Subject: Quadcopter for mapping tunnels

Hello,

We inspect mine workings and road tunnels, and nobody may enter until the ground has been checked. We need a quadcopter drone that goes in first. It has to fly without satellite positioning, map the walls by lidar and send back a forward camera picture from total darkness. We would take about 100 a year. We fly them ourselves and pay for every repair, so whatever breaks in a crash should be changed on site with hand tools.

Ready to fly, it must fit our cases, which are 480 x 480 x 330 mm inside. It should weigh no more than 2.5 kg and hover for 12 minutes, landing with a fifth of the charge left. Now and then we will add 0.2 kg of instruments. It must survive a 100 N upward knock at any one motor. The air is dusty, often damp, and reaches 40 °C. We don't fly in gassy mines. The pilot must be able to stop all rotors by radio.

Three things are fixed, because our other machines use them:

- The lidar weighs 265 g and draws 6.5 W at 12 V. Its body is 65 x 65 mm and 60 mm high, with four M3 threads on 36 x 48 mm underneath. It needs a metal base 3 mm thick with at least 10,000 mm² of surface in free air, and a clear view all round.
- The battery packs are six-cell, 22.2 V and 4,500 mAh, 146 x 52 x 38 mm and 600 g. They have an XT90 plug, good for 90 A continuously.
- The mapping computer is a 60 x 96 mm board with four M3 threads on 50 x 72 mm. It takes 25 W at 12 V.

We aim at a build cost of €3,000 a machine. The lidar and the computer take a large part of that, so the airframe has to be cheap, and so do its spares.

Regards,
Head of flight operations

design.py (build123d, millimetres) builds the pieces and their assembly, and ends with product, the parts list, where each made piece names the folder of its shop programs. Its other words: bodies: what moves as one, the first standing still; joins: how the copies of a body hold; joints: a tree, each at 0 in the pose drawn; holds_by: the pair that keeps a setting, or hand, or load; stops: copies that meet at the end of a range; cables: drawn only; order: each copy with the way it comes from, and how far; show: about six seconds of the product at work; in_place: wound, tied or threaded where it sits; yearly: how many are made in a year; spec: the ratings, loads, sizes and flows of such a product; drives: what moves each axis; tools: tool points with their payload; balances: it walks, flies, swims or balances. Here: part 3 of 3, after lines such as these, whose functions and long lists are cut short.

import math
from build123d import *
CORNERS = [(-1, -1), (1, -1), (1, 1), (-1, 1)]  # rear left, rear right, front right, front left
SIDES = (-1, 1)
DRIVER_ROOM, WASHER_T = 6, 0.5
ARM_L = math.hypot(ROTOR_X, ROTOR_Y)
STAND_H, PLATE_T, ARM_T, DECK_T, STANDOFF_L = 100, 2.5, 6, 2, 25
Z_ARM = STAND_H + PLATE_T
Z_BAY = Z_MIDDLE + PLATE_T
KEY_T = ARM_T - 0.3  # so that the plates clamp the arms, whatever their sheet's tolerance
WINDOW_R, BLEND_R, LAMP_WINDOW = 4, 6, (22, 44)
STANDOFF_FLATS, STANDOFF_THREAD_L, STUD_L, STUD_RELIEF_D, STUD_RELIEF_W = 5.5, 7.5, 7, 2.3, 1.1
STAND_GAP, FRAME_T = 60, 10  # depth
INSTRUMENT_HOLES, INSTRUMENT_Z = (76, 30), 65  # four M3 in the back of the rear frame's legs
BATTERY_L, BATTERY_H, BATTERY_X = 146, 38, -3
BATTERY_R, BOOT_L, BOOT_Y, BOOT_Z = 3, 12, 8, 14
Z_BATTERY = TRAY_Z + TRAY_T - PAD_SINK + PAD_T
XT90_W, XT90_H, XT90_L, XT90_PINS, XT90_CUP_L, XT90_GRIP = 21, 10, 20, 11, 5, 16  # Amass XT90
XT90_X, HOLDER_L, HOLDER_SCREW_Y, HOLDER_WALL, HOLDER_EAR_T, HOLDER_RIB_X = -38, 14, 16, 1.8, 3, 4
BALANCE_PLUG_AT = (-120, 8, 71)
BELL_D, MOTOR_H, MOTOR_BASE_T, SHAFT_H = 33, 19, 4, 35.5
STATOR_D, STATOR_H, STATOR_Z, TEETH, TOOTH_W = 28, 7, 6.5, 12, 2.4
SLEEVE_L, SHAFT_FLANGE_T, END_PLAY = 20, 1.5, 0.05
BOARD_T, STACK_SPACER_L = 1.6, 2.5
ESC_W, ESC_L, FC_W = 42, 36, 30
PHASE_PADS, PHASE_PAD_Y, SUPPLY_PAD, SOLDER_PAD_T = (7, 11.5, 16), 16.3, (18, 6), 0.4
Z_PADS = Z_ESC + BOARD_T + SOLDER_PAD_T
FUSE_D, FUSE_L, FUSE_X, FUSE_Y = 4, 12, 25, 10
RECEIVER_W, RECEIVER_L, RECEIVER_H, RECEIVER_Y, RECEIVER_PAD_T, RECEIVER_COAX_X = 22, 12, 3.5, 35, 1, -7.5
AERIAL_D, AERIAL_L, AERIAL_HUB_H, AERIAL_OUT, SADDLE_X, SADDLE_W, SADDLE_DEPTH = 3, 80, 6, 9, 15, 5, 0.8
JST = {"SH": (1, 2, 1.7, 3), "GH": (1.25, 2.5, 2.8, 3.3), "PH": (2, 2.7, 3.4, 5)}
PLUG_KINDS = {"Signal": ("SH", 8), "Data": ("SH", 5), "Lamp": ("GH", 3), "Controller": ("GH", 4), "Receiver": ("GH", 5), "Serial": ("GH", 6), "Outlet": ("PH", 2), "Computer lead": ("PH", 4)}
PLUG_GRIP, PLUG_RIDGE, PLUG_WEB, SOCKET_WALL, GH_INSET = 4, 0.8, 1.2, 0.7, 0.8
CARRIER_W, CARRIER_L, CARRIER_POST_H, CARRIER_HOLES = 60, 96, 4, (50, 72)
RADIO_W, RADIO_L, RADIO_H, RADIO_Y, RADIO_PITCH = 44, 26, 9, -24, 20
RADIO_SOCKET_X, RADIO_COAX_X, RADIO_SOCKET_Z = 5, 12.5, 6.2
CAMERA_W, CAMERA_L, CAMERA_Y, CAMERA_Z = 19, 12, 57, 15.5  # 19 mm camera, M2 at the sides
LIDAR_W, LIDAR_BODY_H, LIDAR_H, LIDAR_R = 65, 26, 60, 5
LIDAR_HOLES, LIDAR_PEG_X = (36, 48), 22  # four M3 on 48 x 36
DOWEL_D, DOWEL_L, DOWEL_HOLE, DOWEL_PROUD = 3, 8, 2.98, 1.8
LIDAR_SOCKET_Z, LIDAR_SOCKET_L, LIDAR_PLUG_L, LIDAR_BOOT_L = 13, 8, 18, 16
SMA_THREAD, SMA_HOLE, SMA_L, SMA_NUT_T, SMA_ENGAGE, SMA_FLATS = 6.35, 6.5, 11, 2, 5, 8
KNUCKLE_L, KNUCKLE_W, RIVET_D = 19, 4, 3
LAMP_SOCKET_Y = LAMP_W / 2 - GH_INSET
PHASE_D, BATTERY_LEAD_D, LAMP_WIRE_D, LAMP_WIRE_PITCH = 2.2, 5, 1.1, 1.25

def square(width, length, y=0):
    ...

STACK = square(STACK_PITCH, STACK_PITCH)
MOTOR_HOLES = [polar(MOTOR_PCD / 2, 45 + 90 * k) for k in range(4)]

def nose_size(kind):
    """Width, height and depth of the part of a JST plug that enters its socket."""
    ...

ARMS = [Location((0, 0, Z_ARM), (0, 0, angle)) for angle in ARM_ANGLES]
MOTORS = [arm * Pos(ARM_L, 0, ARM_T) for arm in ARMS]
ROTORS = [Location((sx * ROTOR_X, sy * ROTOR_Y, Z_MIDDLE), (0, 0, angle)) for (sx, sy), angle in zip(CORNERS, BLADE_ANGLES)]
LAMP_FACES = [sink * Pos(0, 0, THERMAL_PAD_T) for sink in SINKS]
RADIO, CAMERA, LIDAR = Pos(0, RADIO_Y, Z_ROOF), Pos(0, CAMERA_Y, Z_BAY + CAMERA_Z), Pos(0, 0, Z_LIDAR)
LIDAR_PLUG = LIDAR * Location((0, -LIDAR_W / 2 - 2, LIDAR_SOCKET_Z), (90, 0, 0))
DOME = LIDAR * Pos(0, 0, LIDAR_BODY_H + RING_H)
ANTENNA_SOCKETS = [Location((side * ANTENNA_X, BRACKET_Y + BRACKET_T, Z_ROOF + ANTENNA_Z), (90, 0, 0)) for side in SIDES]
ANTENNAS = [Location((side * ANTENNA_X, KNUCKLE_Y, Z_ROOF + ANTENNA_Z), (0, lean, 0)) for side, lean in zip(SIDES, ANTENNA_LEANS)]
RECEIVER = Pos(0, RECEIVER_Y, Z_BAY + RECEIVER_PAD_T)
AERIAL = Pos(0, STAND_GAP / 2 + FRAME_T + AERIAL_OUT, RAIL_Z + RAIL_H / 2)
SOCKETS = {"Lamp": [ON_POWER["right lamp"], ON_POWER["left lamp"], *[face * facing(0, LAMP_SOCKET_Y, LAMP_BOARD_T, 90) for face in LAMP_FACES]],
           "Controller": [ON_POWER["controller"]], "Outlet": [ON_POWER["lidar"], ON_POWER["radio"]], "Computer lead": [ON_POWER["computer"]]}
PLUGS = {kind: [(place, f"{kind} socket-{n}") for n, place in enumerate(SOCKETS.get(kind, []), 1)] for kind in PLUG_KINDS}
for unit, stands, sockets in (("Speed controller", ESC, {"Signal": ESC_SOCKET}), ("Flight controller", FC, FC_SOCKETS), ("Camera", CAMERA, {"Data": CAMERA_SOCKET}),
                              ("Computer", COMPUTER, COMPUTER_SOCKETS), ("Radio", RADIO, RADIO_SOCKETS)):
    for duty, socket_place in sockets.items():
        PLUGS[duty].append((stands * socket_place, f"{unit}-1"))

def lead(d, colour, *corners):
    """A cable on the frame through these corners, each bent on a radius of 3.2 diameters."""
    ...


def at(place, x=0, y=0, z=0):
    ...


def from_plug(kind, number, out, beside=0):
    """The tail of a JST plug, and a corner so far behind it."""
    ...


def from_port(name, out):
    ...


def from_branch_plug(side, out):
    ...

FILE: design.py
def phase_wire(corner, k):
    """It passes beside the stand's screw, and leaves the driver's way free."""
    (sx, sy), arm = CORNERS[corner], ARMS[corner]
    beside, on_pad = sx * sy * (1 - k) * (PHASE_D + 0.2), Z_PADS + PHASE_D / 2
    lying, aside = ARM_T + PHASE_D / 2 + 0.1, beside - sx * sy * 6.5
    return lead(PHASE_D, "black", (sx * PHASE_PADS[k], sy * PHASE_PAD_Y, on_pad), at(arm, 30, beside + sx * sy * 2.5, on_pad - Z_ARM), at(arm, 50, aside, ARM_T + 7), at(arm, 60, aside, ARM_T + 5),
                at(arm, 80, beside, lying), at(arm, 136, beside, lying), at(arm, ARM_L - SLEEVE_L, beside, ARM_T + 1.7))


def lamp_wire(side, core, colour):
    """core: -1, 0 or 1, from right to left along the way. The window in the middle plate keeps it out of the propeller."""
    arm, face, n, rise = (ARMS[2], LAMP_FACES[0], 1, -20) if side > 0 else (ARMS[3], LAMP_FACES[1], 2, -13)
    below, left, hang = -LAMP_WIRE_D / 2 - 0.1, core * LAMP_WIRE_PITCH, 5 - side * core * LAMP_WIRE_PITCH
    tail, turn = from_plug("Lamp", n, 3.7, left)
    return lead(LAMP_WIRE_D, colour, tail, turn, (turn[0], turn[1], 121), (side * 25 - left, turn[1], 121), (side * 25 - left, rise, 121), (side * 25 - left, rise + 5, 130),
                (side * 25 - left, 16, 130), (side * LAMP_WINDOW[0] - left, LAMP_WINDOW[1] + 1, 131),
                at(arm, 47, left + side * 19, 1), at(arm, 66 + side * left / 2, left + side * 14, below - 2.5), at(arm, 77 + side * left / 2, left, below - 1.2), at(arm, 84, left, below), at(arm, 140, left, below),
                at(face, -side * 20 - left, LAMP_SOCKET_Y + PLUG_GRIP + hang, side * left - 10), *from_plug("Lamp", n + 2, hang, left)[::-1])


def main_lead(side, colour):
    """From the socket along the bottom plate, round the frame's right edge and down onto the speed controller."""
    tied = (side * BATTERY_LEAD_D / 2, STAND_H - BATTERY_LEAD_D / 2)
    return lead(BATTERY_LEAD_D, colour, (CUP_X, side * XT90_PINS / 2, PLUG_Z), (-19, side * XT90_PINS / 2, PLUG_Z), (-7, *tied), (61, *tied),
                (61, side * 12.5, 128), (36, side * 12.5, 128), (SUPPLY_PAD[0], side * SUPPLY_PAD[1], Z_PADS + BATTERY_LEAD_D / 2))


BOOT = (BATTERY_X - BATTERY_L / 2 - BOOT_L, BOOT_Y, Z_BATTERY + BOOT_Z)
PLUG_TAIL_X, CUP_X, PLUG_Z = XT90_X - XT90_L / 2 - XT90_GRIP, XT90_X + XT90_L / 2 + XT90_CUP_L, STAND_H - XT90_H / 2

# Rails and what hangs on them:
# Battery, 22.2 V, 20 A in hover, 90 A at full thrust: pack (200 A), XT90 (90 A lasting), two 10 AWG leads (140 A lasting), speed controller and its capacitor.
#   The flight controller limits each rotor to 19,000 rpm (three quarters of full throttle) and, by the speed controller's shunt, the pack to 90 A.
#   Motors 1 to 4, 27 A at full thrust: one 60 A channel each, by three 18 AWG phase wires. They brake electrically and are sensed by back-EMF.
#   While speeding up, a channel is limited to 41 A: 167 A in all for 0.1 s, which warms the XT90's contacts by 1 K.
#   The motors' feed has no fuse, since one that opened would drop the aircraft.
#   Power board, 3.2 A: a 10 A fuse on the speed controller's plus pad, two 20 AWG leads, XT30, and a 5 A fuse on the board.
#   Lamps, 0.4 A each, fused at 1 A: three wires (supply, ground, on and off) from the power board to the converter and current sink on each lamp board.
# 12 V, 4 A, from the power board: computer and its fan 2.1 A, lidar and its scanner 0.55 A, data radio 0.5 A, each by its own lead.
# 5 V, 2 A, from the power board: flight controller 0.4 A, whose lead also brings back the lamps' signal; the receiver hangs on the flight controller.
# Signals: flight controller to speed controller (DShot, current, pack voltage), to receiver and to computer (serial); computer to lidar (Ethernet), camera and radio (USB);
#   radio to its antennas (2.4 GHz) and receiver to its aerial (915 MHz), coaxial.
# Stop: the receiver's kill channel disarms all four drives; the XT90 is the isolator.
# Lock: the flight controller keeps the drives locked at power-up and after landing until the pilot arms them by radio.
# A cut-off in the pack would drop the aircraft, so the flight controller watches the pack's voltage and lands. On the ground only unplugging stops the drain.
# Phase wires, battery leads, capacitor and fuse are soldered to the speed controller before it is fitted; all other leads are plugged.
cables = [
    lead(BATTERY_LEAD_D, "red", (BOOT[0], BOOT_Y - 3, BOOT[2] - 2), (-110, BOOT_Y - 3, 52), (-104, 44, 44), (-72, 51, 53), (-77, 44, PLUG_Z - 4), (-86, XT90_PINS / 2, PLUG_Z), (PLUG_TAIL_X, XT90_PINS / 2, PLUG_Z)),
    lead(BATTERY_LEAD_D, "black", (BOOT[0], BOOT_Y + 3, BOOT[2] - 1), (-106, BOOT_Y + 3, 57), (-104, 44, 55), (-82, 52, 72), (-86, 30, PLUG_Z - 2), (-92, -XT90_PINS / 2, PLUG_Z), (PLUG_TAIL_X, -XT90_PINS / 2, PLUG_Z)),
    lead(2.6, "black", (BOOT[0], BOOT_Y, BOOT[2] + 3), (-99, BOOT_Y, 61), (-107, BOOT_Y, 68), (BALANCE_PLUG_AT[0] + 9, BOOT_Y, 70)),
    main_lead(1, "red"),
    main_lead(-1, "black"),
    *[phase_wire(corner, k) for corner in range(4) for k in range(3)],
    lead(1.8, "red", (FUSE_X + FUSE_L, FUSE_Y, Z_BAY + FUSE_D / 2), (51, FUSE_Y, Z_BAY + FUSE_D / 2), (51, -18, 115), *from_branch_plug(1, 13)[::-1]),
    lead(1.8, "black", (SUPPLY_PAD[0], -FUSE_Y, Z_PADS + 0.9), (24, -FUSE_Y, Z_PADS + 0.9), (32, -12, 115), (44, -13, 116), *from_branch_plug(-1, 6)[::-1]),
    *[lamp_wire(side, core, colour) for side in SIDES for core, colour in ((-1, "red"), (0, "black"), (1, "white"))],
    lead(0.8, "white", *from_plug("Signal", 1, 3), *from_plug("Signal", 2, 3 + (ESC_W - FC_W) / 2)[::-1]),
    lead(1.4, "black", *from_plug("Controller", 2, 5), (-12, -24, 123), (-22, -19, 123), (-39, -19, 123), *from_plug("Controller", 1, 5)[::-1]),
    lead(1.4, "black", *from_plug("Serial", 1, 7), (40, 3, 132), *from_plug("Serial", 2, 6)[::-1]),
    lead(1.2, "black", *from_plug("Receiver", 1, 4), (16, 26, 123), at(RECEIVER, 16, 0, 2), at(RECEIVER, RECEIVER_W / 2, 0, 2)),
    lead(1.2, "black", at(RECEIVER, RECEIVER_COAX_X - 1.5, 0, RECEIVER_H + 1), at(RECEIVER, -18, 0, RECEIVER_H + 1), (-18, 41, 110), (-18, 43, 98), at(AERIAL, z=20), at(AERIAL, z=AERIAL_HUB_H)),
    lead(1.8, "black", *from_plug("Data", 1, 6), (40, 24, 126), *from_plug("Data", 2, 6)[::-1]),
    lead(2.4, "black", *from_plug("Computer lead", 1, 8), *from_port("supply", 13)[::-1]),
    lead(1.8, "black", *from_plug("Outlet", 2, 7), (-9, -71, 171.5), *from_plug("Outlet", 3, 8)[::-1]),
    lead(2.2, "black", *from_plug("Data", 3, 30), *from_port("usb", 10)[::-1]),
    lead(3.4, "black", at(LIDAR_PLUG, -1, -LIDAR_BOOT_L, LIDAR_PLUG_L - 4), (-1, -48.5, 207), (11, -68, 178), (8, -86, 154), *from_port("network", 22)[::-1]),
    lead(2.6, "black", at(LIDAR_PLUG, 2, -LIDAR_BOOT_L, LIDAR_PLUG_L - 4), (2, -48.5, 207), (15, -66, 177), (10, -76, 150), *from_plug("Outlet", 1, 12)[::-1]),
    *[lead(1.2, "black", *[at(RADIO, side * RADIO_COAX_X, -RADIO_L / 2 - out, RADIO_SOCKET_Z) for out in (3, 8)], at(socket, z=-15), at(socket, z=-8)) for side, socket in zip(SIDES, ANTENNA_SOCKETS)],
]


# ======== Product

def copies(name, *numbers):
    """One number: that many copies. A range: those copies."""
    return [f"{name}-{n}" for given in numbers for n in (range(1, given + 1) if isinstance(given, int) else given)]


def made(folder, material, finish, **more):
    return {"folder": folder, "material": material, "finish": finish, **more}


def bought(name, finish, material, grams, **more):
    return {"bought": name, "finish": finish, "material": material, "grams": grams, **more}


def standard(name, finish="blackened steel"):
    return {"bought": name, "finish": finish}


def thread(d, pitch, start, end, male=False):
    return {"male": male, "d": d, "pitch": pitch, "from": list(start), "to": list(end)}


def tapped(points, z0, z1):
    return [thread(3, 0.5, (x, y, z0), (x, y, z1)) for x, y in points]


def step(names, way, travel):
    return {"put": names if isinstance(names, list) else [names], "from": [round(v, 4) for v in way], "travel": travel}


def first(*names):
    return {"put": list(names)}


def group(name, *steps):
    return {"group": name, "steps": list(steps)}


def way(place, x=0, y=0, z=0):
    return tuple(Vector(at(place, x, y, z)) - place.position)


def plug_in(*units):
    """A step for each JST plug that goes into these."""
    return [step(f"{kind} plug-{n}", way(place, x=1), nose_size(kind)[2] + 0.5) for kind, plugs in PLUGS.items() for n, (place, unit) in enumerate(plugs, 1) if unit in units]


def jst(kind, half):
    series, pins = PLUG_KINDS[kind]
    return bought(f"JST {series} {half}, {pins} pins, keyed", "#e4e0d2 plastic", "PA6", round(0.04 * pins * JST[series][0], 2))


def motor_parts(n):
    return [f"Motor base-{n}", f"Stator core-{n}", f"Stator winding-{n}", f"Motor bearing-{n}", f"Motor bearing-{n + 4}", f"Motor bell-{n}", f"Magnet ring-{n}", f"Motor shaft-{n}"]


def lamp_steps(n):
    beam, back, pair = way(LAMP_FACES[n - 1], z=1), way(LAMP_FACES[n - 1], z=-1), [2 * n - 1, 2 * n]
    return [group(f"bezel {n}", first(f"Lamp bezel-{n}"), step(f"Lamp lens-{n}", beam, 10), step(copies("Bezel sleeve", pair), beam, 10)),
            group(f"lamp board {n}", first(f"Lamp board-{n}"), step(f"Lamp socket-{n + 2}", beam, 10)),
            group(f"lamp {n}", first(f"Lamp heat sink-{n}"), step(f"Thermal pad-{n}", beam, 10), step(f"@lamp board {n}", beam, 10), step(f"@bezel {n}", beam, 15), step(copies("Bezel screw", pair), beam, 20)),
            step(f"@lamp {n}", beam, 40), step(copies("Lamp screw", pair), back, 15)]


UP, DOWN, LEFT, RIGHT, FORE, AFT = (0, 0, 1), (0, 0, -1), (-1, 0, 0), (1, 0, 0), (0, 1, 0), (0, -1, 0)
CARBON, BLACK, PALE, ANODISED = "#1d1e21 paint", "#17181a plastic", "#d9d6c8 plastic", "#2b2c30 paint"
ALLOY, CLINCH_ALLOY, SHEET_ALLOY, PAD_RUBBER = "aluminium 7075-T6", "aluminium 6061-T6", "aluminium 5052-H32", "rubber EPDM"
MOTOR = "brushless outrunner motor 2807 with sealed bearings, 1300 rpm/V, 22.2 V, 45 A"
LIDAR_UNIT = "Livox Mid-360 lidar with scan motor, 12 V 6.5 W"
COMPUTER_UNIT = "Jetson Orin NX computer on carrier, with cooler and fan, 12 V 25 W"
FC_UNIT = "flight controller H743 with gyro and barometer, 20 x 20, 5 V 2 W"
BATTERY_UNIT = "lithium polymer battery 6S 22.2 V 4500 mAh 45C with balance lead"
ANTENNA_UNIT = "dipole antenna 2.4 GHz, SMA, with friction hinge"
PROPELLERS = ["Clockwise propeller-1", "Anticlockwise propeller-1", "Clockwise propeller-2", "Anticlockwise propeller-2"]
SPINS = [-1, 1, -1, 1]
POWER_BOARD_SOCKETS = ["Branch socket-1", "Controller socket-1", "Computer lead socket-1", *copies("Outlet socket", 2), *copies("Lamp socket", 2)]
STAND_FRAMES = ["Rear stand frame-1", "Front stand frame-1"]

product = {
    "name": "Tunnel inspection quadcopter",
    "yearly": 100,
    "pieces": {
        "Arm": made("arm", ALLOY, CARBON),

        "Arm key": made("arm_key", ALLOY, CARBON, threads=tapped(STACK, 0, KEY_T)),
        "Bottom plate": made("bottom_plate", CLINCH_ALLOY, CARBON),
        "Middle plate": made("middle_plate", CLINCH_ALLOY, CARBON),
        "Computer deck": made("computer_deck", CLINCH_ALLOY, CARBON),
        "Top deck": made("top_deck", ALLOY, CARBON),
        "Rear stand frame": made("rear_stand_frame", "PA12", PALE),
        "Front stand frame": made("front_stand_frame", "PA12", PALE),
        "Battery tray": made("battery_tray", "PA12", PALE),
        "Battery pad": made("battery_pad", PAD_RUBBER, "black rubber"),
        "Plug holder": made("plug_holder", "PA12", BLACK),
        "Lidar mount": made("lidar_mount", "PA12", BLACK),
        "Heat plate": made("heat_plate", SHEET_ALLOY, CARBON),
        "Antenna bracket": made("antenna_bracket", "PA12", BLACK),
        "Camera bracket": made("camera_bracket", "PA12", BLACK),
        "Lamp bracket": made("lamp_bracket", SHEET_ALLOY, CARBON),
        "Lamp bezel": made("lamp_bezel", "PA12", BLACK, inside="white paint"),
        "Lamp heat sink": made("lamp_heat_sink", "aluminium 6061-T6", "#4a4e4c paint"),
        "Lamp board": made("lamp_board", "FR4", "white plastic"),
        "Power board": made("power_board", "FR4", "#14213f plastic"),

        "Motor base": bought(MOTOR, ANODISED, "aluminium", 6, threads=tapped(MOTOR_HOLES, 0, MOTOR_BASE_T)),
        "Stator core": bought(MOTOR, "#3f5a48 paint", "steel", 13),
        "Stator winding": bought(MOTOR, "copper", "copper", 8),
        "Motor bearing": bought(MOTOR, "steel", "steel", 1),
        "Motor bell": bought(MOTOR, "#1a1a1d paint", "aluminium", 10),
        "Magnet ring": bought(MOTOR, "nickel", "steel", 6),
        "Motor shaft": bought(MOTOR, "steel", "steel", 3, threads=[thread(5, 0.8, (0, 0, MOTOR_H + 4), (0, 0, SHAFT_H), True)]),
        "Clockwise propeller": bought("propeller 7 x 4 x 3, clockwise", "#2a2b2e plastic", "PC", 7),
        "Anticlockwise propeller": bought("propeller 7 x 4 x 3, anticlockwise", "#2a2b2e plastic", "PC", 7),
        "Propeller nut": bought("flanged locknut DIN 6926 M5", ANODISED, "aluminium", 0.8, threads=[thread(5, 0.8, (0, 0, 0), (0, 0, 5))]),
        "Lidar": bought(LIDAR_UNIT, "#8d9094 paint", "aluminium", 235, threads=tapped(square(*LIDAR_HOLES), 0, 5) + [thread(12, 1, (0, -LIDAR_W / 2 - 1.5, LIDAR_SOCKET_Z), (0, -LIDAR_W / 2 - LIDAR_SOCKET_L, LIDAR_SOCKET_Z), True)]),
        "Lidar dome": bought(LIDAR_UNIT, "#10262b plastic", "PC", 8),
        "Lidar scanner": bought(LIDAR_UNIT, "chrome", "aluminium", 22),
        "Lidar plug": bought("M12 angled plug, 12 pins, with coupling ring", BLACK, "PA6", 12, threads=[thread(12, 1, (0, 0, 0), (0, 0, LIDAR_SOCKET_L - 2))]),
        "Computer": bought(COMPUTER_UNIT, "#1b2a22 plastic", "FR4", 85, threads=tapped(square(*CARRIER_HOLES), -CARRIER_POST_H, BOARD_T)),
        "Computer cooler": bought(COMPUTER_UNIT, ANODISED, "aluminium", 26),
        "Computer fan": bought(COMPUTER_UNIT, BLACK, "PBT-GF30", 7),
        "Network light": bought(COMPUTER_UNIT, "#2dffb0 plastic", "PC", 0.1),
        "Flight controller": bought(FC_UNIT, "#14213f plastic", "FR4", 7),
        "Status light": bought(FC_UNIT, "#2f55ff plastic", "PC", 0.02),
        "Speed controller": bought("four-channel brushless speed controller, 22.2 V, 4 x 60 A, with current sensor and limit, 20 x 20", "#14213f plastic", "FR4", 14),
        "Capacitor": bought("electrolytic capacitor 1000 uF 35 V, 12.5 x 20", BLACK, "aluminium", 4.5),
        "Receiver": bought("radio-control receiver 915 MHz, in its sleeve, 5 V 0.3 W", BLACK, "FR4", 2),
        "Receiver aerial": bought("T dipole aerial 915 MHz, 80 long, with coaxial lead and U.FL plug", BLACK, "PVC", 2.5),
        "Receiver pad": bought("double-sided foam tape, 12 x 22 x 1", "black rubber", "foam", 0.05),
        "Radio": bought("data and video radio 2.4 GHz, two antenna ports, 12 V 6 W", ANODISED, "aluminium", 26, threads=tapped(square(RADIO_PITCH, RADIO_PITCH), 0, 5)),
        "Camera": bought("USB camera 19 x 19, 5 V 1 W", BLACK, "aluminium", 9, threads=[thread(2, 0.4, (side * CAMERA_W / 2, 0, 0), (side * (CAMERA_W / 2 - 4.5), 0, 0)) for side in SIDES]),
        "Battery": bought(BATTERY_UNIT, "#141416 plastic", "PVC", 595),
        "Balance plug": bought(BATTERY_UNIT, "#d5d8cf plastic", "PA6", 2),
        "Battery plug": bought("XT90 plug, 90 A", BLACK, "PA6", 8),
        "Supply socket": bought("XT90 socket, 90 A", "#d8a512 plastic", "PA6", 7),
        "Branch fuse": bought("wire-ended fuse 10 A 125 V, in its sleeve", BLACK, "PA6", 0.6),
        "Branch plug": bought("XT30 plug, 15 A", "#d8a512 plastic", "PA6", 1),
        "Branch socket": bought("XT30PW socket, 15 A", "#d8a512 plastic", "PA6", 1.3),
        **{f"{kind} plug": jst(kind, "plug") for kind in PLUG_KINDS},
        **{f"{kind} socket": jst(kind, "socket") for kind in SOCKETS},
        "Network plug": bought("RJ45 plug with boot", BLACK, "PC", 2.5),
        "USB plug": bought("USB-A plug", BLACK, "PVC", 3),
        "Computer supply plug": bought("Micro-Fit plug, 3 pins, 5 A", BLACK, "PA6", 1),
        "Antenna": bought(ANTENNA_UNIT, BLACK, "ABS", 11),
        "Antenna base": bought(ANTENNA_UNIT, BLACK, "ABS", 5, threads=[thread(SMA_THREAD, 0.706, (0, KNUCKLE_L, 0), (0, KNUCKLE_L - SMA_ENGAGE, 0))]),
        "Antenna socket": bought("SMA bulkhead socket 1/4-36", "brass", "brass", 3, threads=[thread(SMA_THREAD, 0.706, (0, 0, 0), (0, 0, SMA_L), True)]),
        "Antenna nut": bought("SMA nut 1/4-36", "brass", "brass", 0.4, threads=[thread(SMA_THREAD, 0.706, (0, 0, 0), (0, 0, SMA_NUT_T))]),
        "Lamp lens": bought("wide-beam LED lens, 17 across", "clear", "PC", 0.7),
        "Thermal pad": bought("insulating thermal pad, acrylic adhesive on both sides of glass cloth, 0.25 thick", "#8f9294 plastic", "fabric", 0.4),
        "Bezel sleeve": bought("headed compression limiter for M2, 3.5 x 6", "brass", "brass", 0.35),
        "Grommet": bought("damping grommet M3", "#2f55c8 rubber", "silicone", 0.13),
        "Lower standoff": bought("hexagon standoff M3 x 25, female at both ends", "aluminium", "aluminium", 1.4, threads=tapped([(0, 0)], 0, STANDOFF_THREAD_L) + tapped([(0, 0)], STANDOFF_L, STANDOFF_L - STANDOFF_THREAD_L)),
        "Upper standoff": bought("hexagon standoff M3 x 25, male and female", "aluminium", "aluminium", 1.7, threads=[thread(3, 0.5, (0, 0, -STUD_RELIEF_W), (0, 0, -STUD_L), True), *tapped([(0, 0)], STANDOFF_L, STANDOFF_L - STANDOFF_THREAD_L)]),
        "Stack spacer": bought("nylon spacer 6 x 3.2 x 2.5", BLACK, "PA6", 0.06),
        "Board spacer": bought("nylon spacer 6 x 2.7 x 4", BLACK, "PA6", 0.1),
        "Battery strap": bought("hook-and-loop webbing strap 20 x 250", "#35151a plastic", "fabric", 5, flexible=True),
        "Capacitor tie": bought("cable tie 2.5 x 100", BLACK, "PA6", 0.25, flexible=True),
        **{name: bought("cable tie 2.5 x 80", BLACK, "PA6", 0.2, flexible=True) for name in ("Receiver tie", "Aerial tie", "Lead tie")},
        "Rear arm tape": bought("cloth harness tape, 12 wide, 50 long", BLACK, "fabric", 0.15, flexible=True),
        "Front arm tape": bought("cloth harness tape, 12 wide, 55 long", BLACK, "fabric", 0.15, flexible=True),
        **dict.fromkeys(["Computer screw", "Radio screw", "Mount screw", "Camera bracket screw"], standard("ISO7380 M3x6")),
        **dict.fromkeys(["Standoff screw", "Cage screw", "Holder screw", "Lamp screw", "Heat plate screw"], standard("ISO7380 M3x8")),
        **dict.fromkeys(["Rear motor screw", "Bracket screw"], standard("ISO7380 M3x10")),
        "Lidar screw": bought("button head socket screw M3 x 8 with captive washer", "blackened steel", "steel", 0.75, threads=[thread(3, 0.5, (0, 0, 0), (0, 0, WASHER_T - 8), True)]),
        "Lidar dowel": standard(f"ISO2338 {DOWEL_D}x{DOWEL_L}", "steel"),
        "Front motor screw": standard("ISO7380 M3x12"),
        "Arm screw": standard("ISO7380 M3x14"),
        "Stand screw": standard("ISO7380 M3x16"),
        "Stack screw": standard("ISO7380 M3x30"),
        "Board screw": standard("ISO7380 M2.5x10"),
        "Tray screw": standard("ISO10642 M3x8"),
        "Bezel screw": standard("ISO4762 M2x12"),
        "Camera screw": standard("ISO4762 M2x6"),
        "Stack locknut": standard("ISO10511 M3", "zinc steel"),
        "Board nut": standard("CLINCH M2.5", "zinc steel"),
        "Press nut": standard("CLINCH M3", "zinc steel"),
        **dict.fromkeys(["Leg insert", "Tray insert", "Instrument insert", "Camera insert", "Mount insert"], standard("INSERT M3x5", "brass")),
    },
    "bodies": {
        "frame": ["Bottom plate-1"],
        **{f"rotor {n}": [f"Motor bell-{n}", f"Magnet ring-{n}", f"Motor shaft-{n}", PROPELLERS[n - 1], f"Propeller nut-{n}"] for n in range(1, 5)},
        "scanner": ["Lidar scanner-1"],
        "left antenna": ["Antenna-1"],
        "right antenna": ["Antenna-2"],
    },
    "joins": [
        *[[nut, "Middle plate-1", "press"] for nut in copies("Press nut", 8)],
        *[[nut, "Bottom plate-1", "press"] for nut in copies("Press nut", [9, 10])],
        *[[nut, "Computer deck-1", "press"] for nut in copies("Board nut", 4)],
        # The inserts are knurled and melted in
        *[[f"{name}-{n + 1}", STAND_FRAMES[n // 2], "press"] for name in ("Leg insert", "Tray insert") for n in range(4)],
        *[[f"Tray insert-{n + 5}", STAND_FRAMES[n], "press"] for n in range(2)],
        *[[insert, "Rear stand frame-1", "press"] for insert in copies("Instrument insert", 4)],
        *[[insert, "Camera bracket-1", "press"] for insert in copies("Camera insert", 2)],
        *[[insert, "Lidar mount-1", "press"] for insert in copies("Mount insert", 8)],
        *[[dowel, "Heat plate-1", "press"] for dowel in copies("Lidar dowel", 2)],
        ["Battery pad-1", "Battery tray-1", "glue"],
        # The straps close by hook and loop
        *[[strap, held, "tie"] for strap in copies("Battery strap", 2) for held in ("Battery-1", "Battery tray-1")],
        *[[f"{name} arm tape-{n + 1}", f"Arm-{n // 2 + start}", "glue"] for name, start in (("Rear", 1), ("Front", 3)) for n in range(4)],
        *[[f"Lamp lens-{n}", f"Lamp bezel-{n}", "glue"] for n in (1, 2)],
        *[[f"Thermal pad-{n}", f"Lamp {side}-{n}", "glue"] for n in (1, 2) for side in ("board", "heat sink")],
        *[[f"{name}-1", "Speed controller-1", "solder"] for name in ("Capacitor", "Branch fuse")],
        ["Branch fuse-1", "Middle plate-1", "glue"],
        *[["Receiver pad-1", side, "glue"] for side in ("Receiver-1", "Middle plate-1")],
        *[[f"{name} tie-1", held, "tie"] for name in ("Capacitor", "Receiver") for held in (f"{name}-1", "Middle plate-1")],
        *[[tie, held, "tie"] for tie in copies("Aerial tie", 2) for held in ("Receiver aerial-1", STAND_FRAMES[1])],
        ["Lead tie-1", "Bottom plate-1", "tie"],
        *[[socket, "Power board-1", "solder"] for socket in POWER_BOARD_SOCKETS],
        *[[f"Lamp socket-{n + 2}", f"Lamp board-{n}", "solder"] for n in (1, 2)],
        # Plugs hold by their contacts' springs or a latch, and come out by hand
        ["Battery plug-1", "Supply socket-1", "press"],
        ["Branch plug-1", "Branch socket-1", "press"],
        *[[f"{kind} plug-{n}", unit, "press"] for kind, plugs in PLUGS.items() for n, (_, unit) in enumerate(plugs, 1)],
        *[[f"{name} plug-1", "Computer-1", "press"] for name in ("Network", "USB", "Computer supply")],
    ],
    "joints": [
        *[{"name": f"rotor {n + 1}", "type": "hinge", "on": "frame", "moves": f"rotor {n + 1}", "at": at(ROTORS[n], z=STATOR_Z + STATOR_H / 2), "axis": UP} for n in range(4)],
        {"name": "lidar scan", "type": "hinge", "on": "frame", "moves": "scanner", "at": at(DOME), "axis": UP},
        *[{"name": f"{name} antenna", "type": "hinge", "on": "frame", "moves": f"{name} antenna", "at": at(ANTENNAS[n]), "axis": way(ANTENNAS[n], x=1), "range": [0, 90],
           "holds_by": [f"Antenna-{n + 1}", f"Antenna base-{n + 1}"]} for n, name in enumerate(("left", "right"))],
    ],
    "stops": [{"joint": f"{name} antenna", "at": end, "between": [f"Antenna-{n + 1}", f"Antenna base-{n + 1}"]} for n, name in enumerate(("left", "right")) for end in (0, 90)],
    # The scanner makes 10 frames a second; its torques are estimates.
    "drives": [
        *[{"joint": f"rotor {n}", "by": [f"Motor base-{n}", f"Motor bell-{n}"], "rated": 0.2, "peak": 0.3, "speed": 114000, "brake": False} for n in range(1, 5)],
        {"joint": "lidar scan", "by": ["Lidar-1", "Lidar scanner-1"], "rated": 0.005, "peak": 0.01, "speed": 3600, "brake": False},
    ],
    "tools": [{"on": "Rear stand frame-1", "at": (0, -STAND_GAP / 2 - FRAME_T, INSTRUMENT_Z), "payload_kg": 0.2}],
    "balances": True,
    "cables": cables,
    "order": [
        first("Bottom plate-1"),
        step(copies("Press nut", [9, 10]), UP, 10),
        step("Arm key-1", UP, 15),
        step(copies("Stack screw", 4), DOWN, 40),
        group("camera bracket", first("Camera bracket-1"), step(copies("Camera insert", 2), DOWN, 10)),
        group("middle plate", first("Middle plate-1"), step(copies("Press nut", 8), UP, 10), step(copies("Lower standoff", 4), UP, 10), step(copies("Standoff screw", 4), DOWN, 15),
              step("@camera bracket", UP, 10), step(copies("Camera bracket screw", 2), DOWN, 15),
              step("Receiver pad-1", UP, 30), step("Receiver-1", UP, 30), {"put": ["Receiver tie-1"], "in_place": "tied"}),
        step("@middle plate", UP, 35),
        # Each arm slides in between the plates and gets its two screws before it is let go; all eight are tightened after the last arm
        *[move for n in range(4) for move in (step(f"Arm-{n + 1}", way(ARMS[n], x=1), 50), step(copies("Arm screw", [2 * n + 1, 2 * n + 2]), DOWN, 20))],
        step(copies("Stack spacer", 4), UP, 30),
        group("speed controller", first("Speed controller-1"), step(copies("Grommet", 4), UP, 10), step(["Capacitor-1", "Branch fuse-1"], UP, 15)),
        step("@speed controller", UP, 30),
        step("Supply socket-1", DOWN, 15),
        step("Plug holder-1", DOWN, 15),
        step(copies("Holder screw", 2), DOWN, 15),
        {"put": ["Capacitor tie-1", "Lead tie-1"], "in_place": "tied"},
        *[step(motor_parts(n), UP, 20) for n in range(1, 5)],
        step(copies("Rear motor screw", 8), DOWN, 15),
        step(copies("Lamp bracket", 2), DOWN, 15),
        step(copies("Front motor screw", 8), DOWN, 40),
        *lamp_steps(1), *lamp_steps(2),
        group("flight controller", first("Flight controller-1", *copies("Status light", 2)), step(copies("Grommet", range(5, 9)), UP, 10)),
        step("@flight controller", UP, 25),
        step(copies("Stack locknut", 4), UP, 15),
        *[group(name, first(STAND_FRAMES[n]), step(copies("Leg insert", [2 * n + 1, 2 * n + 2]), UP, 10), step(copies("Tray insert", [2 * n + 1, 2 * n + 2]), UP, 10), step(f"Tray insert-{n + 5}", RIGHT, 10),
                 *([] if n else [step(copies("Instrument insert", 4), AFT, 10)]))
          for n, name in enumerate(("rear frame", "front frame"))],
        group("stand", first("Battery tray-1"), step("@rear frame", AFT, 25), step("@front frame", FORE, 25), step(copies("Tray screw", 4), UP, 15), step(copies("Cage screw", 2), RIGHT, 15), step("Battery pad-1", UP, 10),
              {"put": copies("Battery strap", 2), "in_place": "threaded"}, step("Receiver aerial-1", FORE, 15), {"put": copies("Aerial tie", 2), "in_place": "tied"}),
        step("@stand", DOWN, 30),
        step(copies("Stand screw", 4), UP, 20),
        step("Camera-1", UP, 25),
        step("Camera screw-1", LEFT, 10), step("Camera screw-2", RIGHT, 10),
        *plug_in("Speed controller-1", "Flight controller-1", "Camera-1"),
        group("power board", first("Power board-1"), step(POWER_BOARD_SOCKETS, DOWN, 10)),
        group("computer deck", first("Computer deck-1"), step(copies("Board nut", 4), UP, 10),
              step(["Computer-1", "Computer cooler-1", "Computer fan-1", "Network light-1"], UP, 15), step(copies("Computer screw", 4), DOWN, 10),
              step(copies("Board spacer", 4), DOWN, 15), step("@power board", DOWN, 15), step(copies("Board screw", 4), DOWN, 15)),
        step("@computer deck", UP, 30),
        step(copies("Upper standoff", 4), UP, 30),
        step("Branch plug-1", RIGHT, 10),
        *plug_in("Computer-1", *POWER_BOARD_SOCKETS, *copies("Lamp socket", [3, 4])),
        {"put": copies("Rear arm tape", 4) + copies("Front arm tape", 4), "in_place": "wound"},
        group("mount", first("Lidar mount-1"), step(copies("Mount insert", 4), DOWN, 10), step(copies("Mount insert", range(5, 9)), UP, 10)),
        group("top deck", first("Top deck-1"), step("Radio-1", UP, 10), step(copies("Radio screw", 4), DOWN, 10), step("@mount", UP, 20), step(copies("Mount screw", 4), DOWN, 10)),
        step("@top deck", UP, 20),
        step(copies("Standoff screw", [5, 6]), UP, 15),
        *plug_in("Radio-1"),
        group("antenna bracket", first("Antenna bracket-1"), step(copies("Antenna socket", 2), FORE, 25), step(copies("Antenna nut", 2), AFT, 30)),
        step("@antenna bracket", UP, 15),
        step(copies("Bracket screw", 2), UP, 25),
        group("lidar", first("Heat plate-1"), step(copies("Lidar dowel", 2), UP, 10), step(["Lidar-1", "Lidar dome-1", "Lidar scanner-1"], UP, 10), step(copies("Lidar screw", 4), DOWN, 30)),
        step("@lidar", UP, 25),
        step(copies("Heat plate screw", 4), UP, 35),
        step(["Lidar plug-1", "Network plug-1", "USB plug-1", "Computer supply plug-1"], AFT, 20),
        *[step([f"Antenna base-{n}", f"Antenna-{n}"], AFT, 15) for n in (1, 2)],
        step(["Battery-1", "Balance plug-1"], LEFT, 160),
        # Before the propellers go on, the battery is plugged in to try the drive lock, and unplugged again
        step(PROPELLERS, UP, 25),
        step(copies("Propeller nut", 4), UP, 15),
        step("Battery plug-1", LEFT, 15),
    ],
    "show": [
        {"light": True, "move": {"lidar scan": 360}, "seconds": 1},
        {"move": {"lidar scan": 900, **{f"rotor {n + 1}": 240 * spin for n, spin in enumerate(SPINS)}}, "seconds": 1.5},
        {"move": {"lidar scan": 2160, **{f"rotor {n + 1}": 2880 * spin for n, spin in enumerate(SPINS)}}, "seconds": 3.5, "steady": True},
    ],
    "spec": {"grams": 1900, "volts": 22.2, "watts": 400, "run_hours": 0.2,
             "loads": [{"on": "Arm-1", "newtons": 100, "way": UP, "at": at(MOTORS[0])}]},
}
